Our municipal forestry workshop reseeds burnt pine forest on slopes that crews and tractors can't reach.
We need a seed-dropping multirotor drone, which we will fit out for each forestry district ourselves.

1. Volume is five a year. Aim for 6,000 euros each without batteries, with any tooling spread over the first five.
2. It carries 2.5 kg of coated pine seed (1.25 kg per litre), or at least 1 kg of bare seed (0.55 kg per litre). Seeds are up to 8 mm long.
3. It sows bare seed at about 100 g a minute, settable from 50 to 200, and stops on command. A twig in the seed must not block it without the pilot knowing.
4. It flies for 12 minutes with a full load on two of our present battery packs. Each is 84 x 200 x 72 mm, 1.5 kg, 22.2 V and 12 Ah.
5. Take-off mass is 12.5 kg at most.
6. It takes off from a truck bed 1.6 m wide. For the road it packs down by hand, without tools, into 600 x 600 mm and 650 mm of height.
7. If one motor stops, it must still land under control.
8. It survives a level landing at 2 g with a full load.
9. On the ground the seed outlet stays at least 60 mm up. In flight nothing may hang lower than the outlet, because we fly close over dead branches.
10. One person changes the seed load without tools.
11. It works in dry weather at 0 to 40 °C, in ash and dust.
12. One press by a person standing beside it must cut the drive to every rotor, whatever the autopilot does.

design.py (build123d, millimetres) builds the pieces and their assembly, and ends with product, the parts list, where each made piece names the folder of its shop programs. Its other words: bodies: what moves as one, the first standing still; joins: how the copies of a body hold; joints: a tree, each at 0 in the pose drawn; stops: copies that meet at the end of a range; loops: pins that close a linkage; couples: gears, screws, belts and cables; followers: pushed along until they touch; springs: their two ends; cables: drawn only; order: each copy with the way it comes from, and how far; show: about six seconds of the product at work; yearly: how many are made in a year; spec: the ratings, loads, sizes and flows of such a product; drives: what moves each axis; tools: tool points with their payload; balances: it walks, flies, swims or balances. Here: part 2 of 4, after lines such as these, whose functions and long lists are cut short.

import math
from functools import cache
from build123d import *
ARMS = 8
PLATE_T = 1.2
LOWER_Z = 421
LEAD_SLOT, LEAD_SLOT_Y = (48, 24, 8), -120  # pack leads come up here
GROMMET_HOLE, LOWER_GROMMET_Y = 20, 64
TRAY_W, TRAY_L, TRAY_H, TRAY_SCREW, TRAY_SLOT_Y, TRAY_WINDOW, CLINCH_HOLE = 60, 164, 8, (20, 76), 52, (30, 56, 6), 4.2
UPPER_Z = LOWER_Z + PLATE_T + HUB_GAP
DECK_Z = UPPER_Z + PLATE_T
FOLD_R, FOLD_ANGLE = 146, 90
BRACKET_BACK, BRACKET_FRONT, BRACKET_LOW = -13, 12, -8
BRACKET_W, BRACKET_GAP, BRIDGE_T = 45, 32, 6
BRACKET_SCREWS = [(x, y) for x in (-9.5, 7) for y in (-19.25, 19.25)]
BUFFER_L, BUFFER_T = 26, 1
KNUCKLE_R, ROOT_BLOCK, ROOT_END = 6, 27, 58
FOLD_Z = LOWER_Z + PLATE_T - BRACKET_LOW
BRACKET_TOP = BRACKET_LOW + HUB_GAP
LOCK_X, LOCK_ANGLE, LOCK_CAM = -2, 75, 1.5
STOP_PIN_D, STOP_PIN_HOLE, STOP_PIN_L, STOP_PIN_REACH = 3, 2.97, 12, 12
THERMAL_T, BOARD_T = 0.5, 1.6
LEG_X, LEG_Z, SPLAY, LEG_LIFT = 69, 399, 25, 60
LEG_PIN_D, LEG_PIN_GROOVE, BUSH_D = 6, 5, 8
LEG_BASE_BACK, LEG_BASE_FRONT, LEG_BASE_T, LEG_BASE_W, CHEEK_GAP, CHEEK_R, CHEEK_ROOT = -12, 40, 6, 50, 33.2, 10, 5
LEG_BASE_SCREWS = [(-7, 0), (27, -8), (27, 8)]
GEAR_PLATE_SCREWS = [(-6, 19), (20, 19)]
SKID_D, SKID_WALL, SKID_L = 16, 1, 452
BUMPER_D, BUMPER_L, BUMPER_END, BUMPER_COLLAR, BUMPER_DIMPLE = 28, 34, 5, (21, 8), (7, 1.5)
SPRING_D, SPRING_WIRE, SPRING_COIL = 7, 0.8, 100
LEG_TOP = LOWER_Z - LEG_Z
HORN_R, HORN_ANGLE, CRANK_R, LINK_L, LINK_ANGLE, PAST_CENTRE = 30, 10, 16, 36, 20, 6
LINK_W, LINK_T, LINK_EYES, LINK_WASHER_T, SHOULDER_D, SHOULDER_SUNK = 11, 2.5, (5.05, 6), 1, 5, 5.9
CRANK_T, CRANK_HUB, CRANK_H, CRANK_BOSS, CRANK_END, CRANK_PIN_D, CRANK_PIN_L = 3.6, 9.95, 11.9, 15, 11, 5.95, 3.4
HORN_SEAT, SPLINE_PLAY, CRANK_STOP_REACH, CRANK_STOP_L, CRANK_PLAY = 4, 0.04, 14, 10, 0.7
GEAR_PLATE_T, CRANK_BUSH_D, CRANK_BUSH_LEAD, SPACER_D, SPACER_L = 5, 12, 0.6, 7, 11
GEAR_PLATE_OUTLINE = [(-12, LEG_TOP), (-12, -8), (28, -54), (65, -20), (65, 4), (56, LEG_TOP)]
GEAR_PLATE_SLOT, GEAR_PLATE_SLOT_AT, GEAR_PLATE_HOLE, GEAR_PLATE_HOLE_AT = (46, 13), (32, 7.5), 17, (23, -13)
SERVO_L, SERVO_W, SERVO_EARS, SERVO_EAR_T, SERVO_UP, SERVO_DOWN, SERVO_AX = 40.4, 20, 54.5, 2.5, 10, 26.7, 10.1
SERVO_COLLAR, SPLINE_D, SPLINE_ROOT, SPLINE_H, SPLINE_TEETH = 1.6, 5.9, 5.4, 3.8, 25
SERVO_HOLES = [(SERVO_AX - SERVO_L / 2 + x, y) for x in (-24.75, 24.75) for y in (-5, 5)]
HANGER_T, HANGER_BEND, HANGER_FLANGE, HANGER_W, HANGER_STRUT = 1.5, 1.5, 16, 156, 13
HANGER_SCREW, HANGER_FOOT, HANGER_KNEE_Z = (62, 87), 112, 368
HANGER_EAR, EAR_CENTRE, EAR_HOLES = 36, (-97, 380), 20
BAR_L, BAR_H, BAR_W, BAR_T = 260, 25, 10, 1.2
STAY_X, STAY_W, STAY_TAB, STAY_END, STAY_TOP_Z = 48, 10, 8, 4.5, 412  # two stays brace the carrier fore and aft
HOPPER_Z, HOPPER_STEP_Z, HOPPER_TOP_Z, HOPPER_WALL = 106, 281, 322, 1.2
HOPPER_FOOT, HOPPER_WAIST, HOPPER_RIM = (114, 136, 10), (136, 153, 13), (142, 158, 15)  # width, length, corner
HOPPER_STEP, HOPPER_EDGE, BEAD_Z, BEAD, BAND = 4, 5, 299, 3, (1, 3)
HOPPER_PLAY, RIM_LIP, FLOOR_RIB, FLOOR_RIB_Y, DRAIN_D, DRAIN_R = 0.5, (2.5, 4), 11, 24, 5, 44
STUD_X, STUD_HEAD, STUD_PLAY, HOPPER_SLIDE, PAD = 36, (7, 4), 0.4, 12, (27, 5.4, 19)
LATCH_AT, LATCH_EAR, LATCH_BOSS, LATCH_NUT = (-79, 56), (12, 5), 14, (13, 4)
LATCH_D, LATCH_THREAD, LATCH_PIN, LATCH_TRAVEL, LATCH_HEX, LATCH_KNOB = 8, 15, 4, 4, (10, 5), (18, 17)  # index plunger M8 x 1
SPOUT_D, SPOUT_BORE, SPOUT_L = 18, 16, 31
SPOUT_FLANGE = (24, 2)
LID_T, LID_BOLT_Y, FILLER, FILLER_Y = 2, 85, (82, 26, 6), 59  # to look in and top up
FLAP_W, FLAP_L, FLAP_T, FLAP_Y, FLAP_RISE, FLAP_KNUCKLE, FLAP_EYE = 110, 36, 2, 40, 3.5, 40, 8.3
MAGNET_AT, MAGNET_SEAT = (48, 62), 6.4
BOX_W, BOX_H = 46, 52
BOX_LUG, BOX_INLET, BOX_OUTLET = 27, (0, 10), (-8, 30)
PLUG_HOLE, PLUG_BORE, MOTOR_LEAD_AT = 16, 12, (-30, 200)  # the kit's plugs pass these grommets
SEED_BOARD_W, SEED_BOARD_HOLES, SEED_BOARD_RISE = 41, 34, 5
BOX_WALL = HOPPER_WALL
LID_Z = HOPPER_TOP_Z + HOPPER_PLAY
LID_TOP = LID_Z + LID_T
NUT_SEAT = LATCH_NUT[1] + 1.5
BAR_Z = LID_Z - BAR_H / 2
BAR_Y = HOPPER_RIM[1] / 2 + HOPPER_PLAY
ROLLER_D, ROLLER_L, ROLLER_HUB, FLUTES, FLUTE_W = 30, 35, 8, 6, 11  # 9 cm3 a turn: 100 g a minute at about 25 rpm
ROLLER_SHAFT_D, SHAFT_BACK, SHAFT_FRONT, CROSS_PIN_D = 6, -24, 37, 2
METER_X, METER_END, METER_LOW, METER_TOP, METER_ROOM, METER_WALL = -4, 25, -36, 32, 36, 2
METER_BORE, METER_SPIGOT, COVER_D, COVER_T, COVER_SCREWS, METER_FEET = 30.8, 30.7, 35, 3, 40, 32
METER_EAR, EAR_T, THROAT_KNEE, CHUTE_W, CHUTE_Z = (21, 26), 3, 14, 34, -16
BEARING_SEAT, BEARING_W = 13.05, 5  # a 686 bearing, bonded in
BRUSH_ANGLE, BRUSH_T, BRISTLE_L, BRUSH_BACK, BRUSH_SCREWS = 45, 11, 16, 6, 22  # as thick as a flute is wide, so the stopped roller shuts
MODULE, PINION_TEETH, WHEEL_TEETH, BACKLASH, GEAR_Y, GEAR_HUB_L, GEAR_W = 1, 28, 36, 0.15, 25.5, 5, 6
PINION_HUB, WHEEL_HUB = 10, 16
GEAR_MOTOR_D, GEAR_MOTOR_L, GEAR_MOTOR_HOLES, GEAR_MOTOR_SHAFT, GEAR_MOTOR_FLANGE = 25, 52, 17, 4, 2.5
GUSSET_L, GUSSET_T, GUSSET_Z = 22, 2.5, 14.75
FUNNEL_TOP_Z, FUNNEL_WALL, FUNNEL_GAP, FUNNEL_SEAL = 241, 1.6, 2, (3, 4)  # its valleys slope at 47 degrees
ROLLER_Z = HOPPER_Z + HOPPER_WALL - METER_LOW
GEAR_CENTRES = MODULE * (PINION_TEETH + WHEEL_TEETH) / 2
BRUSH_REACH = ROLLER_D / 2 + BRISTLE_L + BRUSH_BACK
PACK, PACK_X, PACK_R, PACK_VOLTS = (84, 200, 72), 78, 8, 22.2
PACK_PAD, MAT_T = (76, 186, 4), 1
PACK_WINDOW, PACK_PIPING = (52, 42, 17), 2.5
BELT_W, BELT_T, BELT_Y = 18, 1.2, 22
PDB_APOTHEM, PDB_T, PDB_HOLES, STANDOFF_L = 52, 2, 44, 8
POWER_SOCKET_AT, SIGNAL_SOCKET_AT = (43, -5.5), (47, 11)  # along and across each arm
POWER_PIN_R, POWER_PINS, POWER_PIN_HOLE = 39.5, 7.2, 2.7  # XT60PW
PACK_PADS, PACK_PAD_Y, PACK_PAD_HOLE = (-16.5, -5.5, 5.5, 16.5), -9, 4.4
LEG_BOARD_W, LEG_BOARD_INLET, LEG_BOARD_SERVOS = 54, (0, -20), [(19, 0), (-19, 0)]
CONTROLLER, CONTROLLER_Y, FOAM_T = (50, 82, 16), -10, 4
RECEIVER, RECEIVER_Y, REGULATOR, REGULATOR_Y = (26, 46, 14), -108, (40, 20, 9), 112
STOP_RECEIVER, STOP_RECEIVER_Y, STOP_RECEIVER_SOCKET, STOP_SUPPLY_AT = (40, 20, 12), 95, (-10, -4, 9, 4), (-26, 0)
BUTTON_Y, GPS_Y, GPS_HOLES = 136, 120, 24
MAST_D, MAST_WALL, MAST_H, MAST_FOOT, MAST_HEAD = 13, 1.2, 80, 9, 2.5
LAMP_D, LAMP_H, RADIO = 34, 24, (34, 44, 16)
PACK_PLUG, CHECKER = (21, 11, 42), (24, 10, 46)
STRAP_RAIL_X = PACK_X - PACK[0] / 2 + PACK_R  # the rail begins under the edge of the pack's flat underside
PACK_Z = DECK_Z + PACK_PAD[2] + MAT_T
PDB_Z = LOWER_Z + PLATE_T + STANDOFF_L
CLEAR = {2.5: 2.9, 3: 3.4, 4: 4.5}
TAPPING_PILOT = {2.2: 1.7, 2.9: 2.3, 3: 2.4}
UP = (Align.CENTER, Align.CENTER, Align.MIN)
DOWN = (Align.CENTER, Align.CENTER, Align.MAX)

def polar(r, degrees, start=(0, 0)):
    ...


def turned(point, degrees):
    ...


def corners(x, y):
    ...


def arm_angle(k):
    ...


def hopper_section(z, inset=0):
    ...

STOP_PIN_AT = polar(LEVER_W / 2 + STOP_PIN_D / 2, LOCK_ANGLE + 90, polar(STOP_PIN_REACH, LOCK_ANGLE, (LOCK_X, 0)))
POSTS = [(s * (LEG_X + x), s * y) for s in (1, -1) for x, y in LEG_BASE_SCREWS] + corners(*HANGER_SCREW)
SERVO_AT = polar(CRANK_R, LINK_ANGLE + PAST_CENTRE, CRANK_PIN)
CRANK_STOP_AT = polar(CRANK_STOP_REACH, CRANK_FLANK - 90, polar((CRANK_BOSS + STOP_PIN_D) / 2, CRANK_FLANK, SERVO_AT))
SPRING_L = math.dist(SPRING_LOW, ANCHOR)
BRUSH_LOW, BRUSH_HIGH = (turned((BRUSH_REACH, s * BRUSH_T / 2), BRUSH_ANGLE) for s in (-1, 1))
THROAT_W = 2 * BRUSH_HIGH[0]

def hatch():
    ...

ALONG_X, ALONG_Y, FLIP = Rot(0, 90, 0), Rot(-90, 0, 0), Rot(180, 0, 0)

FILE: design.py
def make_bumper():
    """A dimpled ball with a collar. z = 0 is the skid's end; the bore is tight on it."""
    r, mouth, bore = BUMPER_D / 2, BUMPER_END - BUMPER_L, SKID_D / 2 - 0.2
    collar, step, dimple = BUMPER_COLLAR[0] / 2, mouth + BUMPER_COLLAR[1], BUMPER_DIMPLE[0] / 2
    belt, floor = (r, BUMPER_END - r), BUMPER_END - BUMPER_DIMPLE[1]
    with BuildPart() as bumper:
        with BuildSketch(Plane.XZ):
            with BuildLine():
                TangentArc(belt, (dimple, BUMPER_END), tangent=(0, 1))
                TangentArc(belt, (collar + 1, step), tangent=(0, -1))
                Polyline((dimple, BUMPER_END), (dimple - 1, floor), (0, floor), (0, 0), (bore, 0), (bore, mouth + 1), (bore + 0.8, mouth), (collar - 1, mouth), (collar, step), (collar + 1, step))
            make_face()
        revolve(axis=Axis.Z)
    return bumper.part


def make_gear_plate():
    with BuildPart() as plate:
        with BuildSketch() as outline:
            Polygon(*GEAR_PLATE_OUTLINE, align=None)
            fillet(outline.vertices(), 4)
            with Locations(GEAR_PLATE_SLOT_AT):
                SlotOverall(*GEAR_PLATE_SLOT, mode=Mode.SUBTRACT)
            servo_holes = [(SERVO_AT[0] + x, SERVO_AT[1] + y) for x, y in SERVO_HOLES]
            for places, d in [([(0, 0)], LEG_PIN_D), ([SERVO_AT], CRANK_BUSH_D), ([CRANK_STOP_AT], STOP_PIN_HOLE), (GEAR_PLATE_SCREWS, CLEAR[3]), (servo_holes, 3)]:
                with Locations(*places):
                    Circle(d / 2, mode=Mode.SUBTRACT)
        extrude(amount=GEAR_PLATE_T / 2, both=True)
        chamfer(plate.edges().filter_by(GeomType.CIRCLE).filter_by(lambda e: e.is_closed and e.radius > LEG_PIN_D - 1), CRANK_BUSH_LEAD)  # the left plate is the right one turned over
        with Locations(GEAR_PLATE_HOLE_AT):
            Hole(GEAR_PLATE_HOLE / 2)
    return plate.part


def make_servo_spacer():
    with BuildPart() as spacer:
        Cylinder(SPACER_D / 2, SPACER_L, align=UP)
        chamfer(spacer.edges().filter_by(GeomType.CIRCLE), 0.3)
        Hole(CLEAR[3] / 2)
    return spacer.part


def two_eyes(big, small, span):
    """The outline that wraps two circles, span apart along x."""
    lean = math.degrees(math.acos((big - small) / 2 / span))
    with BuildSketch() as outline:
        with BuildLine():
            a, b, c, d = polar(big / 2, lean), polar(big / 2, -lean), polar(small / 2, -lean, (span, 0)), polar(small / 2, lean, (span, 0))
            ThreePointArc(a, (-big / 2, 0), b)
            Line(b, c)
            ThreePointArc(c, (span + small / 2, 0), d)
            Line(d, a)
        make_face()
    return outline.sketch


CRANK_FRONT = LEG_BASE_W / 2 - 1 - CRANK_PLAY - CRANK_T  # clear of the bush's flange and of the link
SERVO_DEPTH = LEG_BASE_W / 2 + GEAR_PLATE_T + SPACER_L + SERVO_EAR_T
SPLINE_END = SERVO_DEPTH - SERVO_UP - SERVO_COLLAR - SPLINE_H - CRANK_FRONT


def spline_points(play=0):
    """The standard servo's 25-tooth spline."""
    return [polar(((SPLINE_D, SPLINE_ROOT)[k % 2] + play) / 2, k * 180 / SPLINE_TEETH) for k in range(2 * SPLINE_TEETH)]


def make_crank():
    with BuildPart() as crank:
        extrude(two_eyes(CRANK_BOSS, CRANK_END, CRANK_R), CRANK_T)
        Cylinder(CRANK_HUB / 2, CRANK_H, align=UP)
        with Locations((CRANK_R, 0)):
            Cylinder(CRANK_PIN_D / 2, CRANK_PIN_L, align=DOWN)
        chamfer(crank.edges().group_by(Axis.Z)[0], 0.3)
        with Locations(FLIP):
            CounterBoreHole(CLEAR[3] / 2, 3, HORN_SEAT)
        with BuildSketch(Plane.XY.offset(SPLINE_END)):
            Polygon(*spline_points(SPLINE_PLAY), align=None)
        extrude(amount=CRANK_H, mode=Mode.SUBTRACT)
    return crank.part


def make_link():
    with BuildPart() as link:
        with BuildSketch():
            with Locations((LINK_L / 2, 0)):
                SlotCenterToCenter(LINK_L, LINK_W)
            for x, d in zip((0, LINK_L), LINK_EYES):
                with Locations((x, 0)):
                    Circle(d / 2, mode=Mode.SUBTRACT)
        extrude(amount=LINK_T)
    return link.part


def make_servo_case():
    mid = SERVO_AX - SERVO_L / 2
    with BuildPart() as case:
        with BuildSketch(Plane.XY.offset(-SERVO_DOWN)), Locations((mid, 0)):
            RectangleRounded(SERVO_L, SERVO_W, 1)
        extrude(amount=SERVO_UP + SERVO_DOWN)
        with BuildSketch():
            with Locations((mid, 0)):
                RectangleRounded(SERVO_EARS, SERVO_W, 1.6)
            with Locations(*SERVO_HOLES):
                Circle(2.2, mode=Mode.SUBTRACT)
        extrude(amount=SERVO_EAR_T)
        with Locations((0, 0, SERVO_UP)):
            Cylinder(6.5, SERVO_COLLAR, align=UP)
            with Locations((-8, 0)):
                Cylinder(5, SERVO_COLLAR, align=UP)
        with Locations((0, 0, SERVO_UP + SERVO_COLLAR)):
            Hole(SPLINE_D / 2 + 0.05, 6)
    return case.part


def make_servo_output():
    top = SERVO_UP + SERVO_COLLAR + SPLINE_H
    with BuildPart() as output:
        with Locations((0, 0, top - SPLINE_H)):
            Cylinder(SPLINE_D / 2, 5.95, align=DOWN)
        with BuildSketch(Plane.XY.offset(top)):
            Polygon(*spline_points(), align=None)
        extrude(amount=-SPLINE_H)
        with Locations((0, 0, top)):
            Hole(1.5, SPLINE_H + 1)
    return output.part


def make_leg_spring():
    """From the pin of its lower eye, at z = 0, to that of its long upper hook."""
    eye = 1.6 + SPRING_WIRE / 2
    with BuildPart() as spring:
        with Locations((0, 0, 8)):
            Cylinder(SPRING_D / 2, SPRING_COIL, align=UP)
        with Locations((0, 0, 8 + SPRING_WIRE)):
            Cylinder(SPRING_D / 2 - SPRING_WIRE, SPRING_COIL - 2 * SPRING_WIRE, align=UP, mode=Mode.SUBTRACT)
        low, high = eye - 1 - SPRING_WIRE / 2, SPRING_L - eye + 1 + SPRING_WIRE / 2
        with BuildSketch(Plane.XZ), Locations((0, low), (0, high)):
            Circle(eye + SPRING_WIRE / 2)
            Circle(eye - SPRING_WIRE / 2, mode=Mode.SUBTRACT)
        extrude(amount=SPRING_WIRE / 2 + 0.05, both=True)
        for start, end in [(low + eye, 8.4), (7.6 + SPRING_COIL, high - eye)]:
            with Locations((0, 0, start)):
                Cylinder(SPRING_WIRE / 2, end - start, align=UP)
    return spring.part


# ---------------------------------------------------------------- carrier and hopper

HANGER_TOP = LOWER_Z - HANGER_T - HANGER_BEND - BAR_Z


def hanger_web(top):
    """The hanger's upright face, above the line of the bar's bolts."""
    knee, side, half = HANGER_KNEE_Z - BAR_Z, HANGER_W / 2, HANGER_STRUT / 2
    ear_x, ear_y = EAR_CENTRE[0], EAR_CENTRE[1] - BAR_Z
    with BuildSketch() as web:
        with Locations((0, knee - 5)):
            Rectangle(HANGER_W, top - knee + 5, align=(Align.CENTER, Align.MIN))
        for s in (-1, 1):
            SlotCenterPoint((s * (HANGER_FOOT + side - half) / 2, (knee + 2) / 2), (s * HANGER_FOOT, 0), HANGER_STRUT)
        with Locations((ear_x + 5, ear_y)):
            RectangleRounded(HANGER_EAR + 10, HANGER_EAR - 6, 6)  # carries the lamp or the radio
        with Locations((0, (knee + HANGER_TOP - 8) / 2)), GridLocations(side - half, 0, 2, 1):
            RectangleRounded(side - 2.5 * half, HANGER_TOP - knee - 16, 6, mode=Mode.SUBTRACT)
        with Locations((-HANGER_FOOT, 0), (HANGER_FOOT, 0), (-STAY_X, STAY_TOP_Z - BAR_Z), (STAY_X, STAY_TOP_Z - BAR_Z), (ear_x - EAR_HOLES / 2, ear_y), (ear_x + EAR_HOLES / 2, ear_y)):
            Circle(CLEAR[3] / 2, mode=Mode.SUBTRACT)
    return web.sketch


def make_hanger():
    """The web lies from z = 0 to its thickness, the flange is bent up from it."""
    outer = HANGER_T + HANGER_BEND
    with BuildPart() as hanger:
        extrude(hanger_web(HANGER_TOP), HANGER_T)
        with BuildSketch(Plane.YZ), Locations((HANGER_TOP, outer)):
            Circle(outer)
            Circle(HANGER_BEND, mode=Mode.SUBTRACT)
            Rectangle(outer, outer, align=(Align.MIN, Align.MAX), mode=Mode.INTERSECT)
            with Locations((HANGER_BEND, 0)):
                Rectangle(HANGER_T, HANGER_FLANGE - outer, align=(Align.MIN, Align.MIN))
        extrude(amount=HANGER_W / 2, both=True)
        with Locations(*[Pos(s * HANGER_SCREW[0], HANGER_TOP, HANGER_SCREW[1] - BAR_Y + HANGER_T) * ALONG_Y for s in (-1, 1)]):
            Cylinder(CLEAR[3] / 2, 2 * outer, align=UP, mode=Mode.SUBTRACT)
    return hanger.part


# The stay's middle line, from its bolt on the rear bar to the front hanger
STAY_RUN, STAY_RISE = LID_BOLT_Y + BAR_Y - 1.5 * HANGER_T, STAY_TOP_Z - LID_TOP
STAY_LINE = [(-STAY_END, HANGER_T / 2), (STAY_TAB, HANGER_T / 2), (STAY_RUN, STAY_RISE - STAY_TAB), (STAY_RUN, STAY_RISE + STAY_END)]


def make_stay():
    with BuildPart() as stay:
        with BuildSketch(Plane.XZ):
            with BuildLine():
                FilletPolyline(*STAY_LINE, radius=HANGER_BEND + HANGER_T / 2)
            trace(line_width=HANGER_T)
        extrude(amount=STAY_W / 2, both=True)
        with Locations(Pos(0, 0, 0), Pos(STAY_RUN, 0, STAY_RISE) * ALONG_X):
            Cylinder(CLEAR[3] / 2, 2 * HANGER_T, mode=Mode.SUBTRACT)
    return stay.part


BAR_HOLES = [(s * x, CLEAR[d]) for s in (-1, 1) for x, d in [(HANGER_FOOT, 3), (STUD_X, 4)]]


def make_cross_bar():
    with BuildPart() as bar:
        with BuildSketch(Plane.YZ):
            Rectangle(BAR_H, BAR_W, align=(Align.MIN, Align.MIN))
            with Locations((BAR_H / 2, BAR_T)):
                Rectangle(BAR_H - 2 * BAR_T, BAR_W, align=(Align.CENTER, Align.MIN), mode=Mode.SUBTRACT)
        extrude(amount=BAR_L / 2, both=True)
        for x, d in BAR_HOLES:
            with Locations((x, BAR_H / 2)):
                Hole(d / 2)
        with Locations(*[Pos(s * STAY_X, 0, LID_BOLT_Y - BAR_Y) * ALONG_Y for s in (-1, 1)]):
            Cylinder(CLEAR[3] / 2, BAR_T, align=UP, mode=Mode.SUBTRACT)
    return bar.part


def hopper_body(inset):
    rim = [v - inset * n for v, n in zip(HOPPER_RIM, (2, 2, 1))]
    rows = [(HOPPER_Z + inset, hopper_section(HOPPER_Z + inset, inset)), (HOPPER_STEP_Z + inset / 2, hopper_section(HOPPER_STEP_Z + inset / 2, inset)), (HOPPER_STEP_Z + HOPPER_STEP + inset / 2, rim), (HOPPER_TOP_Z + inset, rim)]
    with BuildPart() as body:
        for z, size in rows:
            with BuildSketch(Plane.XY.offset(z - HOPPER_Z)):
                RectangleRounded(*size)
        loft(ruled=True)
        fillet(body.edges().group_by(Axis.Z)[0], HOPPER_EDGE - inset)
    return body.part


def stud_slot():
    """In from the rim, then along to the seat, where the stud's head lies at the origin."""
    r, rim = STUD_HEAD[0] / 2, HOPPER_TOP_Z - BAR_Z
    far, near, low = -HOPPER_SLIDE - r, -HOPPER_SLIDE + r + 2 * STUD_PLAY, -r - STUD_PLAY
    with BuildSketch() as slot:
        Polygon((r, r), (near, r), (near, rim - 3), (near + 2, rim), (far - 2, rim), (far, rim - 3), (far, low), (r, low), align=None)
        fillet(slot.vertices().filter_by(lambda v: v.Y < r + 1), 1.5)
    return slot.sketch


def hopper_wall_at(y, z):
    """On the outside of the hopper's left wall, with z pointing out of it."""
    lean = math.degrees(math.atan2((HOPPER_WAIST[0] - HOPPER_FOOT[0]) / 2, HOPPER_STEP_Z - HOPPER_Z))
    return Pos(-hopper_section(z)[0] / 2, y, z - HOPPER_Z) * Rot(0, -90 - lean, 0)


def make_hopper():
    top, (w, length, r) = HOPPER_TOP_Z - HOPPER_Z, HOPPER_RIM
    with BuildPart() as hopper:
        add(hopper_body(0))
        with BuildSketch(Plane.XY.offset(BEAD_Z - HOPPER_Z)):
            RectangleRounded(w + 2 * BEAD, length - 2 * r, BEAD)  # a bead on each side, to lift it by
        extrude(amount=BEAD)
        with BuildSketch(Plane.XY.offset(HOPPER_STEP_Z + HOPPER_STEP - HOPPER_Z)):
            RectangleRounded(w + 2 * BAND[0], length + 2 * BAND[0], r + BAND[0])  # a band all round, over the step
        extrude(amount=BAND[1])
        with BuildSketch(Plane.XY.offset(top)), Locations(LATCH_AT):
            SlotCenterToCenter(2 * HOPPER_SLIDE, LATCH_EAR[0])  # the lock's pin rides on this ear, and drops into it
            Circle(LATCH_PIN / 2 + 0.2, mode=Mode.SUBTRACT)
        extrude(amount=-LATCH_EAR[1])
        add(hopper_body(HOPPER_WALL), mode=Mode.SUBTRACT)
        with BuildSketch(Plane.XY.offset(top)):
            RectangleRounded(w, length, r)
            RectangleRounded(w - 2 * RIM_LIP[0], length - 2 * RIM_LIP[0], r - RIM_LIP[0], mode=Mode.SUBTRACT)
        extrude(amount=-RIM_LIP[1])
        with Locations(*[(x - HOPPER_SLIDE / 2, y, top) for x, y in corners(STUD_X, (length - PAD[1]) / 2)]):
            Box(*PAD, align=DOWN)
        for x, y in corners(STUD_X, length / 2):
            extrude(Pos(x, y, BAR_Z - HOPPER_Z) * (Plane.XZ * stud_slot()), STUD_HEAD[1], dir=(0, -y, 0), mode=Mode.SUBTRACT)
        with BuildPart(mode=Mode.ADD):
            with GridLocations(0, 2 * FLOOR_RIB_Y, 1, 2):
                Box(w, HOPPER_WALL, FLOOR_RIB + HOPPER_WALL, align=UP)  # two ribs carry the meter and the seed on it
            add(hopper_body(HOPPER_WALL / 2), mode=Mode.INTERSECT)
        with Locations(hopper_wall_at(*MOTOR_LEAD_AT)):
            Cylinder(PLUG_HOLE / 2, 4 * HOPPER_WALL, mode=Mode.SUBTRACT)
        for places, d in [([(0, 0)], SPOUT_D + 0.4), (corners(METER_FEET / 2, METER_FEET / 2), 3.2), ([polar(DRAIN_R, 90 * k) for k in range(4)], DRAIN_D)]:
            with Locations(*places):
                Cylinder(d / 2, HOPPER_WALL, align=UP, mode=Mode.SUBTRACT)
    return hopper.part


def make_latch_body():
    """z = 0 seats on the lid's boss."""
    with BuildPart() as body:
        Cylinder(LATCH_D / 2, LATCH_THREAD, align=DOWN)
        chamfer(body.edges().group_by(Axis.Z)[0], 0.6)
        with BuildSketch():
            RegularPolygon(LATCH_HEX[0] / 2, 6, major_radius=False)
        extrude(amount=LATCH_HEX[1])
        Hole(LATCH_PIN / 2 + 0.03)
    return body.part


def make_latch_pin():
    low, r, high = LATCH_HEX[1] + 0.3, LATCH_KNOB[0] / 2, LATCH_KNOB[1]
    with BuildPart() as pin:
        with Locations((0, 0, low)):
            Cylinder(LATCH_PIN / 2, low + LATCH_THREAD + LATCH_TRAVEL, align=DOWN)
        chamfer(pin.edges().group_by(Axis.Z)[0], 0.3)
        with BuildSketch(Plane.XZ) as knob:
            Polygon((0, low), (0.6 * r, low), (0.6 * r, low + 0.35 * high), (r, low + 0.6 * high), (r, low + high), (0, low + high), align=None)
            fillet(knob.vertices().group_by(Axis.Y)[-1].sort_by(Axis.X)[-1], 5)
        revolve(axis=Axis.Z)
    return pin.part


def make_hopper_lid():
    """Bolted on both cross bars, which it ties together."""
    with BuildPart() as lid:
        with BuildSketch():
            RectangleRounded(HOPPER_RIM[0], 2 * (BAR_Y + BAR_W), HOPPER_RIM[2])
            with Locations((LATCH_AT[0] + LATCH_BOSS / 2, LATCH_AT[1])):
                SlotCenterToCenter(LATCH_BOSS, LATCH_BOSS + 6)
        extrude(amount=LID_T)
        with Locations(LATCH_AT):
            Cylinder(LATCH_BOSS / 2, LATCH_THREAD, align=UP)
            Cylinder(LATCH_BOSS / 2 + 2.5, NUT_SEAT + 3, align=UP)
            Hole(LATCH_D / 2 + 0.1)
        with BuildSketch(), Locations(LATCH_AT):
            RegularPolygon(LATCH_NUT[0] / 2 + 0.15, 6, major_radius=False)  # keeps the lock's nut from turning
        extrude(amount=NUT_SEAT, mode=Mode.SUBTRACT)
        with Locations((0, 0, LID_T)), GridLocations(SEED_BOARD_HOLES, SEED_BOARD_HOLES, 2, 2):
            Cylinder(2.6, SEED_BOARD_RISE, align=UP)
        with GridLocations(2 * BOX_LUG, 0, 2, 1):
            Cylinder(3.5, 7, align=DOWN)
        with Locations((0, MAGNET_AT[1])), GridLocations(2 * MAGNET_AT[0], 0, 2, 1):
            Cylinder(4.5, 2, align=DOWN)
        with BuildSketch(Plane.YZ.offset(FLAP_KNUCKLE / 2 + 0.3)), Locations((FLAP_Y, LID_T + FLAP_RISE)):
            Circle(3)
            Rectangle(6, FLAP_RISE, align=(Align.CENTER, Align.MAX))
            Circle(CROSS_PIN_D / 2, mode=Mode.SUBTRACT)
        mirror(extrude(amount=FLAP_EYE - 0.3), Plane.YZ)
        with BuildSketch(), Locations((0, FILLER_Y)):
            RectangleRounded(*FILLER)
        extrude(amount=LID_T, mode=Mode.SUBTRACT)
        with Locations((0, 0, LID_T)):
            with Locations(*corners(STAY_X, LID_BOLT_Y)):
                Hole(CLEAR[3] / 2)
            with GridLocations(2 * BOX_LUG, 0, 2, 1):
                Hole(TAPPING_PILOT[2.9] / 2)  # right through, so the powder runs out; the box's screws shut them
            with Locations((0, MAGNET_AT[1])), GridLocations(2 * MAGNET_AT[0], 0, 2, 1):
                Hole(MAGNET_SEAT / 2, 3)
            with Locations((0, 0, SEED_BOARD_RISE)), GridLocations(SEED_BOARD_HOLES, SEED_BOARD_HOLES, 2, 2):
                Cylinder(TAPPING_PILOT[2.2] / 2, 6, align=DOWN, mode=Mode.SUBTRACT)
    return lid.part


def make_filler_flap():
    """About its hinge."""
    with BuildPart() as flap:
        with BuildSketch(Plane.XY.offset(-FLAP_RISE)), Locations((0, 3.5)):
            RectangleRounded(FLAP_W, FLAP_L - 3.5, 3, align=(Align.CENTER, Align.MIN))
        extrude(amount=FLAP_T)
        with BuildSketch(Plane.YZ):
            Polygon((0, -2.5), (4, -FLAP_RISE + 0.5), (9, -FLAP_RISE + 0.5), (9, FLAP_T - FLAP_RISE), (1.5, 2), align=None)
            Circle(3)
            Circle(CROSS_PIN_D / 2 + 0.4, mode=Mode.SUBTRACT)
        extrude(amount=FLAP_KNUCKLE / 2, both=True)
        with Locations((0, MAGNET_AT[1] - FLAP_Y, -FLAP_RISE)), GridLocations(2 * MAGNET_AT[0], 0, 2, 1):
            Cylinder(4.5, 7, align=UP)  # grips
            Cylinder(MAGNET_SEAT / 2, 3, align=UP, mode=Mode.SUBTRACT)
    return flap.part


def make_controller_box():
    with BuildPart() as box:
        with BuildSketch():
            RectangleRounded(BOX_W, BOX_W, 3)
        extrude(amount=BOX_H)
        fillet(box.edges().group_by(Axis.Z)[-1], 2)
        with BuildSketch():
            SlotCenterToCenter(2 * BOX_LUG, 9)
            with GridLocations(2 * BOX_LUG, 0, 2, 1):
                Circle(1.6, mode=Mode.SUBTRACT)
        extrude(amount=2.5)
        with BuildSketch():
            RectangleRounded(BOX_W - 2 * BOX_WALL, BOX_W - 2 * BOX_WALL, 3 - BOX_WALL)
        extrude(amount=BOX_H - BOX_WALL, mode=Mode.SUBTRACT)
        with Locations(Pos(*BOX_INLET, BOX_H), Pos(-BOX_W / 2, *BOX_OUTLET) * ALONG_X):
            Cylinder(PLUG_HOLE / 2, 4 * BOX_WALL, mode=Mode.SUBTRACT)
    return box.part


def funnel_rim(grow=0):
    return hopper_section(FUNNEL_TOP_Z - FUNNEL_SEAL[1] / 2, HOPPER_WALL + FUNNEL_GAP - grow)


def meter_flange():
    """Where funnel and meter meet, with an ear at two corners."""
    with BuildSketch() as flange:
        RectangleRounded(THROAT_W + 2 * METER_WALL, METER_ROOM + 2 * METER_WALL, METER_WALL)
        with PolarLocations(0, 2), Locations((METER_EAR[0], METER_EAR[1] - 4)):
            SlotCenterToCenter(8, 8, rotation=90)
    return flange.sketch


METER_EARS = [METER_EAR, turned(METER_EAR, 180)]


def make_funnel():
    """The origin lies on the meter's top, over the roller's axis."""
    rim = Plane((-METER_X, 0, FUNNEL_TOP_Z - ROLLER_Z - METER_TOP), x_dir=(1, 0, 0), z_dir=(0, 0, 1))
    with BuildPart() as funnel:
        with BuildSketch(rim):
            RectangleRounded(*funnel_rim())
            RectangleRounded(*funnel_rim(-1.2), mode=Mode.SUBTRACT)
        extrude(amount=-FUNNEL_SEAL[1] - 1)  # a skirt for the seal
        extrude(meter_flange(), METER_WALL)
        with Locations(*METER_EARS):
            Cylinder(3.5, 12, align=UP)
        for wall, mode in [(FUNNEL_WALL, Mode.ADD), (0, Mode.SUBTRACT)]:
            with BuildSketch():
                RectangleRounded(THROAT_W + 2 * wall, METER_ROOM + 2 * wall, 1 + wall)
            with BuildSketch(rim):
                RectangleRounded(*funnel_rim(wall - FUNNEL_WALL - 0.2))
            loft(ruled=True, mode=mode)
        with Locations(*METER_EARS):
            Cylinder(TAPPING_PILOT[2.9] / 2, 7.2, align=UP, mode=Mode.SUBTRACT)
    return funnel.part


def make_funnel_seal():
    """Foam round the funnel's skirt; the hopper's wall squeezes it by a third, and dust stays out of the gears."""
    with BuildPart() as seal:
        with BuildSketch():
            RectangleRounded(*funnel_rim(FUNNEL_SEAL[0]))
            RectangleRounded(*funnel_rim(), mode=Mode.SUBTRACT)
        extrude(amount=FUNNEL_SEAL[1])
    return seal.part


def seed_way():
    """The meter's inside, seen along the roller. Only the side that turns upward lies close to it;
    behind the brush, bristles and seed have 11 mm or more all the way down to the spout."""
    left, right = -METER_X - CHUTE_W / 2, -METER_X + CHUTE_W / 2
    with BuildSketch() as way:
        Polygon((-THROAT_W / 2, METER_TOP), (-THROAT_W / 2, THROAT_KNEE), (left, 2), (left, CHUTE_Z), (right, CHUTE_Z), (BRUSH_LOW[0], 0), BRUSH_LOW, BRUSH_HIGH, (THROAT_W / 2, METER_TOP), align=None)
    return way.sketch


def cover_outline():
    with BuildSketch() as outline:
        Circle(COVER_D / 2)
        SlotCenterToCenter(COVER_SCREWS, 8, rotation=90)
    return outline.sketch


BRUSH_AT = Rot(0, 90 - BRUSH_ANGLE, 0)


def make_meter_housing():
    room, flange = METER_ROOM / 2, METER_END - GEAR_MOTOR_FLANGE
    floor = Plane((-METER_X, 0, METER_LOW), x_dir=(1, 0, 0), z_dir=(0, 0, 1))

    def chute(wall, mode):
        with BuildSketch(floor.offset(CHUTE_Z - METER_LOW), mode=Mode.PRIVATE) as mouth:
            RectangleRounded(CHUTE_W + 2 * wall, METER_ROOM + 2 * wall, 0.5 + wall)
        with BuildSketch(floor.offset(SPOUT_FLANGE[1]), mode=Mode.PRIVATE) as neck:
            RectangleRounded(SPOUT_BORE - 1 + 2 * wall, SPOUT_BORE - 1 + 2 * wall, SPOUT_BORE / 2 - 1 + wall)
        loft([mouth.sketch, neck.sketch], ruled=True, mode=mode)

    with BuildPart() as housing:
        with BuildSketch(Plane.XZ):
            add(seed_way())
            offset(amount=METER_WALL, kind=Kind.INTERSECTION)
            Circle(METER_BORE / 2 + METER_WALL)
            with Locations((0, METER_TOP)):
                Rectangle(2 * THROAT_W, METER_TOP - CHUTE_Z + METER_WALL, align=(Align.CENTER, Align.MAX), mode=Mode.INTERSECT)
        extrude(amount=room + METER_WALL, both=True)
        chute(METER_WALL, Mode.ADD)
        with BuildSketch(floor):
            RectangleRounded(METER_FEET + 8, METER_FEET + 8, 4)
        extrude(amount=SPOUT_FLANGE[1] + 1.5)
        with Locations(floor), GridLocations(METER_FEET, METER_FEET, 2, 2):
            Cylinder(3.5, CHUTE_Z - METER_LOW, align=UP)
        extrude(Pos(0, 0, METER_TOP) * meter_flange(), -EAR_T)
        extrude(Plane.XZ * cover_outline(), METER_END)
        with Locations(ALONG_Y):
            Cylinder(BEARING_SEAT / 2 + 3, METER_END, align=UP)
        with BuildSketch(Plane.XZ.offset(-METER_END)):
            with Locations((6 - GEAR_CENTRES, 0)):
                SlotCenterToCenter(12, 2 * GUSSET_Z + GUSSET_T)  # the motor's flange
            with Locations((-GEAR_CENTRES, 0)):
                Circle(3.7, mode=Mode.SUBTRACT)
                with GridLocations(0, GEAR_MOTOR_HOLES, 1, 2):
                    Circle(CLEAR[3] / 2, mode=Mode.SUBTRACT)
        extrude(amount=GEAR_MOTOR_FLANGE)
        with BuildSketch(Plane.XY.offset(GUSSET_Z), Plane.XY.offset(-GUSSET_Z)), Locations((-GEAR_CENTRES, flange)):
            Polygon((0, 0), (GUSSET_L, -GUSSET_L), (GUSSET_L, METER_END - flange), (0, METER_END - flange), align=None)  # gussets keep the gears in mesh
        extrude(amount=GUSSET_T / 2, both=True)
        extrude(Plane.XZ * seed_way(), room, both=True, mode=Mode.SUBTRACT)
        chute(0, Mode.SUBTRACT)
        with Locations(Pos(0, -METER_END, 0) * ALONG_Y):
            Cylinder(METER_BORE / 2, METER_END + room, align=UP, mode=Mode.SUBTRACT)
            Cylinder(BEARING_SEAT / 2, METER_END + room + BEARING_W, align=UP, mode=Mode.SUBTRACT)
            Cylinder(11 / 2, 2 * METER_END, align=UP, mode=Mode.SUBTRACT)
            with GridLocations(0, COVER_SCREWS, 1, 2):
                Cylinder(TAPPING_PILOT[2.9] / 2, METER_END - room + 0.5, align=UP, mode=Mode.SUBTRACT)
        with Locations(*[(x, y, METER_TOP) for x, y in METER_EARS]):
            Hole(1.6, EAR_T)
        with Locations(BRUSH_AT * Pos(0, 0, BRUSH_REACH)), GridLocations(0, BRUSH_SCREWS, 1, 2):
            Cylinder(1.25, METER_WALL, align=UP, mode=Mode.SUBTRACT)
        with Locations(floor):
            Cylinder(SPOUT_FLANGE[0] / 2 + 0.2, SPOUT_FLANGE[1], align=UP, mode=Mode.SUBTRACT)
            with GridLocations(METER_FEET, METER_FEET, 2, 2):
                Cylinder(TAPPING_PILOT[2.9] / 2, 9, align=UP, mode=Mode.SUBTRACT)
    return housing.part


def make_meter_cover():
    """z = 0 bears on the housing; the spigot enters its bore."""
    spigot = METER_END - METER_ROOM / 2
    with BuildPart() as cover:
        extrude(cover_outline(), -COVER_T)
        Cylinder(METER_SPIGOT / 2, spigot, align=UP)
        chamfer(cover.edges().group_by(Axis.Z)[-1], 0.5)
        with Locations((0, 0, spigot)):
            CounterBoreHole(11 / 2, BEARING_SEAT / 2, BEARING_W)
        with GridLocations(0, COVER_SCREWS, 1, 2):
            Hole(1.6)
    return cover.part


def make_roller():
    """The flutes are shallow scallops, out of which a seed can roll."""
    with BuildPart() as roller:
        with BuildSketch():
            Circle(ROLLER_D / 2)
            with PolarLocations(ROLLER_D / 2, FLUTES):
                Circle(FLUTE_W / 2, mode=Mode.SUBTRACT)
        extrude(amount=ROLLER_L / 2, both=True)
        Cylinder(ROLLER_HUB / 2, METER_ROOM - 0.3)
        Hole(ROLLER_SHAFT_D / 2)
        with Locations(Plane.YZ):
            Hole(CROSS_PIN_D / 2)
    return roller.part

WHEEL_PIN_Y = GEAR_Y + GEAR_HUB_L / 2


def make_roller_shaft():
    with BuildPart() as shaft:
        with Locations((0, 0, SHAFT_BACK)):
            Cylinder(ROLLER_SHAFT_D / 2 - 0.005, SHAFT_FRONT - SHAFT_BACK, align=UP)
        chamfer(shaft.edges().filter_by(GeomType.CIRCLE), 0.5)
        with Locations(ALONG_X, Pos(0, 0, WHEEL_PIN_Y) * ALONG_X):
            Cylinder(CROSS_PIN_D / 2, 2 * ROLLER_SHAFT_D, mode=Mode.SUBTRACT)
    return shaft.part


def spur_outline(teeth):
    """Involute teeth of 20 degrees, with a gap on +x."""
    pitch, pressure = MODULE * teeth / 2, math.radians(20)
    base, root, tip = pitch * math.cos(pressure), pitch - 1.25 * MODULE, pitch + MODULE

    def half_gap(r):
        roll = math.acos(min(base / r, 1))
        return math.degrees(math.pi / (2 * teeth) + BACKLASH / (2 * pitch) + math.tan(roll) - roll - math.tan(pressure) + pressure)

    radii, step = (root, pitch - 0.1 * MODULE, tip), 360 / teeth
    with BuildSketch() as outline:
        with BuildLine():
            for k in range(teeth):
                rise = [polar(r, k * step + half_gap(r)) for r in radii]
                fall = [polar(r, (k + 1) * step - half_gap(r)) for r in radii]
                ThreePointArc(polar(root, k * step - half_gap(root)), polar(root, k * step), rise[0])
                ThreePointArc(*rise)
                ThreePointArc(rise[2], polar(tip, (k + 0.5) * step), fall[2])
                ThreePointArc(*fall[::-1])
        make_face()
    return outline.sketch


def make_roller_gear():
    with BuildPart() as gear:
        extrude(Pos(0, 0, GEAR_HUB_L) * spur_outline(WHEEL_TEETH), GEAR_W, dir=(0, 0, 1))
        Cylinder(WHEEL_HUB / 2, GEAR_HUB_L, align=UP)
        Hole(ROLLER_SHAFT_D / 2)
        with Locations(Pos(0, 0, GEAR_HUB_L / 2) * ALONG_X):
            Cylinder(CROSS_PIN_D / 2, 2 * WHEEL_HUB, mode=Mode.SUBTRACT)
    return gear.part


def make_motor_pinion():
    with BuildPart() as pinion:
        extrude(Pos(0, 0, GEAR_HUB_L) * spur_outline(PINION_TEETH), GEAR_W, dir=(0, 0, 1))
        Cylinder(PINION_HUB / 2, GEAR_HUB_L, align=UP)
        Hole(GEAR_MOTOR_SHAFT / 2)
        with Locations(Pos(0, 0, GEAR_HUB_L / 2) * ALONG_X):
            Cylinder(1.5, PINION_HUB, align=UP, mode=Mode.SUBTRACT)
    return pinion.part


def make_spout():
    with BuildPart() as spout:
        Cylinder(SPOUT_D / 2, SPOUT_L + HOPPER_WALL, align=DOWN)
        chamfer(spout.edges().group_by(Axis.Z)[0], 0.4)
        Cylinder(SPOUT_FLANGE[0] / 2, SPOUT_FLANGE[1], align=UP)
        Hole(SPOUT_BORE / 2)
    return spout.part


def make_brush():
    """About the roller's axis, with its back toward +z."""
    with BuildPart() as brush:
        with Locations((0, 0, BRUSH_REACH)):
            Box(BRUSH_T, METER_ROOM - 0.6, BRUSH_BACK, align=DOWN)
            Box(BRUSH_T, ROLLER_L, BRUSH_BACK + BRISTLE_L + 2, align=DOWN)
            with GridLocations(0, BRUSH_SCREWS, 1, 2):
                Hole(TAPPING_PILOT[2.2] / 2, BRUSH_BACK - 0.5)
        with Locations(Plane.XZ):
            Hole(ROLLER_D / 2 + 0.1)
    return brush.part


def make_gear_motor():
    with BuildPart() as motor:
        Cylinder(GEAR_MOTOR_D / 2, 21, align=DOWN)
        Cylinder(GEAR_MOTOR_D / 2 - 0.3, GEAR_MOTOR_L, align=DOWN)
        Cylinder(3.5, GEAR_MOTOR_FLANGE, align=UP)
        Cylinder(GEAR_MOTOR_SHAFT / 2 + 0.02, 12, mode=Mode.SUBTRACT)
        with GridLocations(0, GEAR_MOTOR_HOLES, 1, 2):
            Hole(1.5, 4.5)
        with Locations((0, 0, -GEAR_MOTOR_L)), GridLocations(0, 6, 1, 2):
            Box(2, 0.5, 3, align=DOWN)  # terminals
    return motor.part


def make_gear_motor_shaft():
    with BuildPart() as shaft:
        with Locations((0, 0, -5.95)):
            Cylinder(GEAR_MOTOR_SHAFT / 2 - 0.01, 17.95, align=UP)
        chamfer(shaft.edges().group_by(Axis.Z)[-1], 0.3)
        with Locations((1.5, 0, 3)):
            Box(2, 6, 10, align=(Align.MIN, Align.CENTER, Align.MIN), mode=Mode.SUBTRACT)
    return shaft.part


# ---------------------------------------------------------------- supply and avionics


def square_board(width, holes, d):
    with BuildPart() as board:
        with BuildSketch():
            RectangleRounded(width, width, 2)
            with GridLocations(holes, holes, 2, 2):
                Circle(d / 2, mode=Mode.SUBTRACT)
        extrude(amount=BOARD_T)
    return board.part


def make_leg_board():
    return square_board(LEG_BOARD_W, PDB_HOLES, 3.2)


def make_seed_board():
    return square_board(SEED_BOARD_W, SEED_BOARD_HOLES, 2.4)


def make_power_board():
    with BuildPart() as board:
        with BuildSketch():
            RegularPolygon(PDB_APOTHEM, ARMS, major_radius=False)
            with GridLocations(PDB_HOLES, PDB_HOLES, 2, 2):
                Circle(1.6, mode=Mode.SUBTRACT)
            with Locations(*[(x, PACK_PAD_Y) for x in PACK_PADS]):
                Circle(PACK_PAD_HOLE / 2, mode=Mode.SUBTRACT)
            with PolarLocations(POWER_PIN_R, ARMS, arm_angle(0)), Locations((0, POWER_SOCKET_AT[1])), GridLocations(0, POWER_PINS, 1, 2):
                Circle(POWER_PIN_HOLE / 2, mode=Mode.SUBTRACT)
        extrude(amount=PDB_T)
    return board.part


def pack_seat():
    """Round the hatch and clear of the screws' heads, so that it stays on for all service."""
    with BuildSketch() as seat:
        RectangleRounded(*PACK_PAD[:2], 6)
        with Locations((-PACK_X, 0)):
            add(hatch(), mode=Mode.SUBTRACT)
            with Locations(*POSTS):
                Circle(3.3, mode=Mode.SUBTRACT)
    return seat.sketch


def make_pack_pad():
    with BuildPart() as pad:
        extrude(pack_seat(), PACK_PAD[2])
    return pad.part


def make_pack_mat():
    """Keeps the pack from sliding."""
    with BuildPart() as mat:
        extrude(pack_seat(), MAT_T)
    return mat.part


def make_controller_pad():
    with BuildPart() as pad:
        with BuildSketch():
            RectangleRounded(CONTROLLER[0] - 4, CONTROLLER[1] - 4, 5)
        extrude(amount=FOAM_T)
    return pad.part


def make_pack():
    with BuildPart() as pack:
        Box(*PACK, align=UP)
        fillet(pack.edges(), PACK_R)
        with BuildPart() as piping:  # the sleeve's seam round each end
            with Locations(*[(0, s * (PACK[1] / 2 - PACK_PIPING), PACK[2] / 2) for s in (-1, 1)]):
                Box(PACK[0] - 1, PACK_PIPING, PACK[2] - 1)
            fillet(piping.edges().filter_by(Axis.Y), PACK_R)
            fillet(piping.faces().filter_by(Axis.Y).edges(), 1)
        with BuildSketch(Plane.XZ.offset(PACK[1] / 2)), Locations((0, PACK[2] / 2)):
            RectangleRounded(*PACK_WINDOW)  # the sleeve's open end
        mirror(extrude(amount=-1.5, mode=Mode.SUBTRACT), Plane.XZ, mode=Mode.SUBTRACT)
    return pack.part


def make_pack_end():
    with BuildPart() as end:
        with BuildSketch():
            RectangleRounded(*PACK_WINDOW)
        extrude(amount=1)
    return end.part


def make_pack_strap():
    """Round the pack, under the upper plate's rail, and up through its slot; z = 0 is the pack's underside."""
    low, side, rail = UPPER_Z - PACK_Z, PACK[0] / 2, STRAP_RAIL_X - PACK_X
    knee = low + PACK_R / math.tan(math.asin(PACK_R / (PACK_R - low)))
    with BuildPart() as strap:
        with BuildSketch(Plane.XZ) as loop:
            Polygon((rail, low), (side, low), (side, PACK[2]), (-side, PACK[2]), (-side, knee), align=None)
            fillet(loop.vertices().filter_by(lambda v: v.Y > 0), PACK_R)
            inside = fillet(loop.vertices().sort_by_distance((side, low))[0], 1)
            offset(amount=BELT_T)
            add(inside, mode=Mode.SUBTRACT)
        extrude(amount=BELT_W / 2, both=True)
        with Locations((PACK[0] / 2 - PACK_R - 8, 0, PACK[2] + BELT_T)):
            Box(12, BELT_W + 5, 2.5, align=UP)  # buckle
    return strap.part


def cased_unit(size, radius, sockets=()):
    """A bought unit in its case, with sockets (x, y, width, length) sunk into its top."""
    with BuildPart() as unit:
        with BuildSketch():
            RectangleRounded(size[0], size[1], radius)
        extrude(amount=size[2])
        chamfer(unit.edges().group_by(Axis.Z)[-1], 1)
        for x, y, w, length in sockets:
            with Locations((x, y, size[2])):
                Box(w, length, 2, align=DOWN, mode=Mode.SUBTRACT)
    return unit.part


CONTROLLER_SOCKETS = {"ribbon": (0, 33, 22, 4), "supply": (-15, 22, 9, 4), "radio": (15, 22, 9, 4), "lamp": (15, 12, 9, 4), "gps": (0, 2, 12, 4), "receiver": (0, -33, 9, 4)}


def make_flight_controller():
    return cased_unit(CONTROLLER, 6, CONTROLLER_SOCKETS.values())


def make_receiver():
    return cased_unit(RECEIVER, 2, [(0, 16, 9, 4)])


def make_stop_receiver():
    return cased_unit(STOP_RECEIVER, 2, [STOP_RECEIVER_SOCKET])


def make_regulator():
    return cased_unit(REGULATOR, 2)


def make_gps():
    with BuildPart() as puck:
        Cylinder(25, 14, align=UP)
        fillet(puck.edges().group_by(Axis.Z)[-1], 6)
        with GridLocations(0, GPS_HOLES, 1, 2):
            Cylinder(1.5, 5, align=UP, mode=Mode.SUBTRACT)
    return puck.part


def make_mast():
    """Two screws at each end keep the compass on the aircraft's heading."""
    with BuildPart() as mast:
        Cylinder(MAST_D / 2, MAST_H, align=UP)
        with BuildSketch():
            SlotCenterToCenter(GPS_HOLES, 8)
            Circle(MAST_D / 2 + 3)
        extrude(amount=MAST_FOOT)
        with BuildSketch(Plane.XY.offset(MAST_H)):
            SlotCenterToCenter(GPS_HOLES, 10, rotation=90)
        extrude(amount=-MAST_HEAD)
        Hole(MAST_D / 2 - MAST_WALL)
        with GridLocations(GPS_HOLES, 0, 2, 1):
            Hole(TAPPING_PILOT[2.9] / 2)
        with GridLocations(0, GPS_HOLES, 1, 2):
            Hole(3.2 / 2)
    return mast.part


def make_radio():
    with BuildPart() as radio:
        add(cased_unit(RADIO, 4))
        with Locations(Pos(-8, -RADIO[1] / 2, RADIO[2] / 2) * Rot(90, 0, 0)):
            Cylinder(2.5, 16, align=UP)  # stub aerial
        with GridLocations(EAR_HOLES, 0, 2, 1):
            Cylinder(1.5, 5, align=UP, mode=Mode.SUBTRACT)
    return radio.part


def make_lamp_base():
    with BuildPart() as base:
        with BuildSketch():
            RectangleRounded(LAMP_D, LAMP_D, 8)
        extrude(amount=7)
        with GridLocations(EAR_HOLES, 0, 2, 1):
            Cylinder(1.5, 5, align=UP, mode=Mode.SUBTRACT)
    return base.part


def make_lamp_cover():
    with BuildPart() as cover:
        with BuildSketch(Plane.XY.offset(7)):
            RectangleRounded(LAMP_D, LAMP_D, 12)
        extrude(amount=LAMP_H - 7)
        fillet(cover.edges().group_by(Axis.Z)[-1], 8)
    return cover.part


def make_button():
    with BuildPart() as button:
        for d, low, high in [(4, 0, 8), (7, -PLATE_T, 3), (9.5, -14, -PLATE_T)]:
            with Locations((0, 0, low)):
                Cylinder(d / 2, high - low, align=UP)
        with Locations((0, 0, -14)), GridLocations(4, 0, 2, 1):
            Box(0.6, 2, 4, align=DOWN)
    return button.part


def make_power_plug():
    """An XT60PW socket with its plug in it, which points along +x."""
    with BuildPart() as plug:
        with BuildSketch(Plane.YZ.offset(-6)) as face:
            Rectangle(15.6, 8.2, align=(Align.CENTER, Align.MIN))
            chamfer(face.vertices().group_by(Axis.X)[0], 2.5)  # the key
        extrude(amount=30)
    return plug.part


XH_H = 10


def make_xh_plug(ways):
    """A JST XH socket with its plug in it."""
    with BuildPart() as plug:
        Box(2.5 * ways + 2.4, 5.8, 7, align=UP)
        Box(2.5 * ways + 0.8, 4.2, XH_H, align=UP)
    return plug.part


def make_pack_plug():
    """A mated XT90 pair, from z = 0 down."""
    with BuildPart() as plug:
        with BuildSketch() as face:
            Rectangle(*PACK_PLUG[:2])
            chamfer(face.vertices().group_by(Axis.X)[0], 3)  # the key
        extrude(amount=-PACK_PLUG[2])
        with Locations((0, 0, -PACK_PLUG[2] / 2)), GridLocations(0, PACK_PLUG[1], 1, 2):
            Box(10, 1.2, 24, mode=Mode.SUBTRACT)  # finger grips
    return plug.part


def make_in_line(size):
    """A fuse or a mated pair of plugs in a lead that runs along y."""
    with BuildPart() as unit:
        Box(*size)
        fillet(unit.edges().filter_by(Axis.Y), 2)
    return unit.part


def make_cell_checker():
    with BuildPart() as checker:
        Box(*CHECKER, align=DOWN)
        fillet(checker.edges().filter_by(Axis.Y), 2)
        with Locations(Pos(0, -CHECKER[1] / 2, -CHECKER[2] / 2) * ALONG_Y), GridLocations(7, 7, 3, 6):
            Box(4.5, 4.5, 4, mode=Mode.SUBTRACT)
    return checker.part


# ---------------------------------------------------------------- standard parts


def socket_screw(d, length, head, high, dome):
    with BuildPart() as screw:
        Cylinder(head / 2, high, align=UP)
        fillet(screw.edges().group_by(Axis.Z)[-1], dome)
        Cylinder(d / 2, length, align=DOWN)
        with BuildSketch(Plane.XY.offset(high)):
            RegularPolygon(d / 3, 6, major_radius=False)
        extrude(amount=-0.6 * high, mode=Mode.SUBTRACT)
    return screw.part


@cache
def make_cap_screw(d, length):
    return socket_screw(d, length, 1.5 * d + (1 if d >= 3 else 0.75), d, 0.3)


@cache
def make_button_screw(d, length):
    return socket_screw(d, length, 1.9 * d, 0.55 * d, 0.45 * d)


@cache
def make_tapping_screw(d, length):
    with BuildPart() as screw:
        Cylinder(0.95 * d, 0.83 * d, align=UP)
        fillet(screw.edges().group_by(Axis.Z)[-1], 0.35 * d)
        Cylinder(d / 2, length, align=DOWN)
        chamfer(screw.edges().group_by(Axis.Z)[0], 0.35 * d)
        with Locations((0, 0, 0.83 * d)), PolarLocations(0, 2, 0, 180):
            Box(d, 0.2 * d, 0.4 * d, align=DOWN, mode=Mode.SUBTRACT)
    return screw.part


@cache
def make_shoulder_screw(d, length, thread, reach):
    with BuildPart() as screw:
        with Locations((0, 0, length)):
            add(socket_screw(d, length, 2 * d - 1, d - 1, 0.4))
        Cylinder(thread / 2, reach, align=DOWN)
    return screw.part


def make_set_screw():
    with BuildPart() as screw:
        Cylinder(1.5, 3, align=DOWN)
        with BuildSketch():
            RegularPolygon(0.75, 6, major_radius=False)
        extrude(amount=-1.5, mode=Mode.SUBTRACT)
    return screw.part


@cache
def make_nut(d, flats, high, collar=0):
    with BuildPart() as nut:
        with BuildSketch():
            RegularPolygon(flats / 2, 6, major_radius=False)
        extrude(amount=high)
        if collar:
            Cylinder(flats / 2 - 0.2, collar, align=UP)
        Hole(d / 2)
    return nut.part


@cache
def make_ring(bore, outside, high):
    """A washer, spacer or ball bearing."""
    with BuildPart() as ring:
        Cylinder(outside / 2, high, align=UP)
        Hole(bore / 2)
    return ring.part


def make_clinch_nut():
    with BuildPart() as nut:
        Cylinder(6.3 / 2, 1.5, align=UP)
        Cylinder(CLINCH_HOLE / 2, 0.9, align=DOWN)
        Hole(1.5)
    return nut.part


@cache
def make_pin(d, length):
    """A dowel or a disc magnet."""
    with BuildPart() as pin:
        Cylinder(d / 2, length, align=UP)
        chamfer(pin.edges().filter_by(GeomType.CIRCLE), 0.2)
    return pin.part


@cache
def make_spring_pin(length, d=CROSS_PIN_D):
    with BuildPart() as pin:
        Cylinder(d / 2, length, align=UP)
        chamfer(pin.edges().filter_by(GeomType.CIRCLE), 0.2)
        Hole(0.3 * d)
        Box(0.12 * d, d, length, align=(Align.CENTER, Align.MAX, Align.MIN), mode=Mode.SUBTRACT)
    return pin.part


@cache
def make_e_clip(groove, outside):
    with BuildPart() as clip:
        with BuildSketch():
            Circle(outside / 2)
            Circle(groove / 2, mode=Mode.SUBTRACT)
            Polygon((0, -0.42 * groove), (outside, -0.6 * groove), (outside, 0.6 * groove), (0, 0.42 * groove), align=None, mode=Mode.SUBTRACT)
        extrude(amount=0.7)
    return clip.part


@cache
def make_flanged_bush(bore, outside, length, flange):
    with BuildPart() as bush:
        Cylinder(outside / 2, length - 1, align=DOWN)
        chamfer(bush.edges().group_by(Axis.Z)[0], 0.4)
        Cylinder(flange / 2, 1, align=UP)
        Hole(bore / 2 + 0.01)
    return bush.part


@cache
def make_grommet(hole, bore, panel):
    with BuildPart() as grommet:
        with Locations((0, 0, 0), (0, 0, -panel - 1.5)):
            Cylinder(hole / 2 + 1.5, 1.5, align=UP)
        Cylinder(hole / 2, panel, align=DOWN)
        Hole(bore / 2)
    return grommet.part


def make_edge_strip():
    w, length, r = LEAD_SLOT
    with BuildPart() as strip:
        for grow, low, high in [(2, -0.8, 0), (0, 0, PLATE_T), (2, PLATE_T, PLATE_T + 0.8)]:
            with BuildSketch(Plane.XY.offset(low)):
                RectangleRounded(w + 2 * grow, length + 2 * grow, r + grow)
                RectangleRounded(w - 2, length - 2, r - 1, mode=Mode.SUBTRACT)
            extrude(amount=high - low)
    return strip.part


# ---------------------------------------------------------------- where the copies lie

PLACES = {}
BODIES = {}


def place(name, *spots, on=None):
    """Notes copies of a piece, on the frame or on a moving body, and gives their names."""
    known = PLACES.setdefault(name, [])
    names = [f"{name}-{len(known) + k + 1}" for k in range(len(spots))]
    known.extend(spots)
    if on:
        BODIES.setdefault(on, []).extend(names)
    return names


def spot_of(copy):
    name, _, number = copy.rpartition("-")
    return PLACES[name][int(number) - 1]


def point(at, x=0, y=0, z=0):
    return [round(v, 3) for v in (at * Pos(x, y, z)).position]


def way(at, x=0, y=0, z=1):
    return [round(v, 5) for v in ((at * Pos(x, y, z)).position - at.position).normalized()]


def put(names, travel, along=(0, 0, 1)):
    """A step of assembly: the copies come in against their own axis."""
    return {"put": names, "from": way(spot_of(names[0]), *along), "travel": travel}


def aside(name, steps, along, travel):
    return [{"group": name, "steps": steps}, {"put": ["@" + name], "from": along, "travel": travel}]


def hinge(name, on, moves, at, along=(0, 0, 1), **more):
    return {"name": name, "type": "hinge", "on": on, "moves": moves, "at": point(at), "axis": way(at, *along), **more}


def slide(name, on, moves, at, along, low, high, **more):
    return {"name": name, "type": "slide", "on": on, "moves": moves, "at": point(at), "axis": way(at, *along), "range": [low, high], **more}


def lead(d, colour, *through):
    """A cable; each stop is (body, frame, point, direction or None)."""
    return {"d": d, "finish": f"{colour} plastic", "through": [[body, point(at, *p)] + ([way(at, *along)] if along else []) for body, at, p, along in through]}


def fixed(*stops, shift=(0, 0, 0)):
    return [("frame", Pos(*shift), stop[:3], stop[3] if len(stop) > 3 else None) for stop in stops]


X, Y, Z = (1, 0, 0), (0, 1, 0), (0, 0, 1)
NX, NY, NZ = (-1, 0, 0), (0, -1, 0), (0, 0, -1)
JOINS, JOINTS, STOPS, LOOPS, FOLLOWERS, SPRINGS, DRIVES, CABLES, ORDER = ([] for _ in range(9))
STATIONS = [Rot(0, 0, arm_angle(k)) * Pos(FOLD_R, 0, FOLD_Z) for k in range(ARMS)]
HALVES = [Rot(0, 0, 0), Rot(0, 0, 180)]
PDB_TOP = PDB_Z + PDB_T
PACK_LEAD_Z = UPPER_Z - 6.5
LEG_BOARD_AT = Pos(0, 0, LOWER_Z - STANDOFF_L) * FLIP
HOPPER_AT, LID_AT, METER_AT = Pos(0, 0, HOPPER_Z), Pos(0, 0, LID_Z), Pos(METER_X, 0, ROLLER_Z)
GEAR_MOTOR_AT = METER_AT * Pos(-GEAR_CENTRES, METER_END - GEAR_MOTOR_FLANGE, 0) * ALONG_Y
BUTTON_AT = Pos(0, BUTTON_Y, LOWER_Z) * FLIP
SEED_BOARD_AT = Pos(0, 0, LID_TOP + SEED_BOARD_RISE)
CONTROLLER_AT = Pos(0, CONTROLLER_Y, DECK_Z + PLATE_T + FOAM_T)
HANGERS_AT = [half * Pos(0, HANGER_T - BAR_Y, BAR_Z) * Rot(90, 0, 0) for half in HALVES]
EARS_AT = [at * Pos(EAR_CENTRE[0], EAR_CENTRE[1] - BAR_Z, HANGER_T) for at in HANGERS_AT]


def lay_hub():
    """The lower plate and all that is screwed to it."""
    ORDER.append({"put": place("Lower plate", Pos(0, 0, LOWER_Z))})
    for at in STATIONS:
        buffer = place("Fold buffer", at * Pos(-KNUCKLE_R - BUFFER_T, 0, BRACKET_LOW - PLATE_T))
        JOINS.append([buffer[0], "Lower plate-1", "glue"])
        ORDER.append(put(buffer, 10, X))
    ORDER.extend([put(place("Arming button", BUTTON_AT), 15, NZ), put(place("Button nut", BUTTON_AT), 12)])
    for k, at in enumerate(STATIONS):
        bracket, bridge = place("Hinge bracket", at), at * Pos(0, 0, BRACKET_TOP - BRIDGE_T)
        post, pin = place("Lock post", bridge * Pos(LOCK_X, 0, 0)), place("Stop pin", bridge * Pos(*STOP_PIN_AT, 1.5))
        JOINS.extend([[post[0], bracket[0], "glue"], [pin[0], bracket[0], "press"]])
        ORDER.extend(aside(f"bracket {k + 1}", [{"put": bracket}, put(post, 45, NZ), put(pin, 16)], list(Z), 40))
    ORDER.append(put(place("Plate screw", *[at * Pos(x, y, BRACKET_LOW - PLATE_T) * FLIP for at in STATIONS for x, y in BRACKET_SCREWS]), 12))
    ORDER.append(put(place("Post", *[Pos(x, y, LOWER_Z + PLATE_T) for x, y in POSTS]), 40))
    webs = place("Post web", *[half * Pos(LEG_X, 0, LOWER_Z + PLATE_T) for half in HALVES])
    JOINS.extend([webs[k // 3], f"Post-{k + 1}", "glue"] for k in range(2 * len(LEG_BASE_SCREWS)))
    ORDER.append(put(webs, 40))
    ORDER.append(put(place("Plate grommet", Pos(0, LOWER_GROMMET_Y, LOWER_Z + PLATE_T)) + place("Edge strip", Pos(0, LEAD_SLOT_Y, LOWER_Z)), 10))
    for half in HALVES:
        at = half * Pos(LEG_X, 0, LEG_Z)
        ORDER.append(put(place("Leg bracket", at), 40, NZ))
        ORDER.append(put(place("Leg bracket screw", *[at * Pos(x, y, LEG_TOP - LEG_BASE_T + 3) * FLIP for x, y in LEG_BASE_SCREWS]), 30))


def lay_hangers():
    for k, half in enumerate(HALVES):
        unit = place("Radio", EARS_AT[k]) if k else place("Lamp base", EARS_AT[k]) + place("Lamp cover", EARS_AT[k])
        screws = place("Ear screw", *[EARS_AT[k] * Pos(s * EAR_HOLES / 2, 0, -HANGER_T) * FLIP for s in (-1, 1)])
        ORDER.extend(aside(f"hanger {k + 1}", [{"put": place("Hanger", HANGERS_AT[k])}, put(unit, 30), put(screws, 10)], list(NZ), 130))
        ORDER.append(put(place("Hanger screw", *[half * Pos(s * HANGER_SCREW[0], -HANGER_SCREW[1], LOWER_Z - HANGER_T) * FLIP for s in (-1, 1)]), 14))
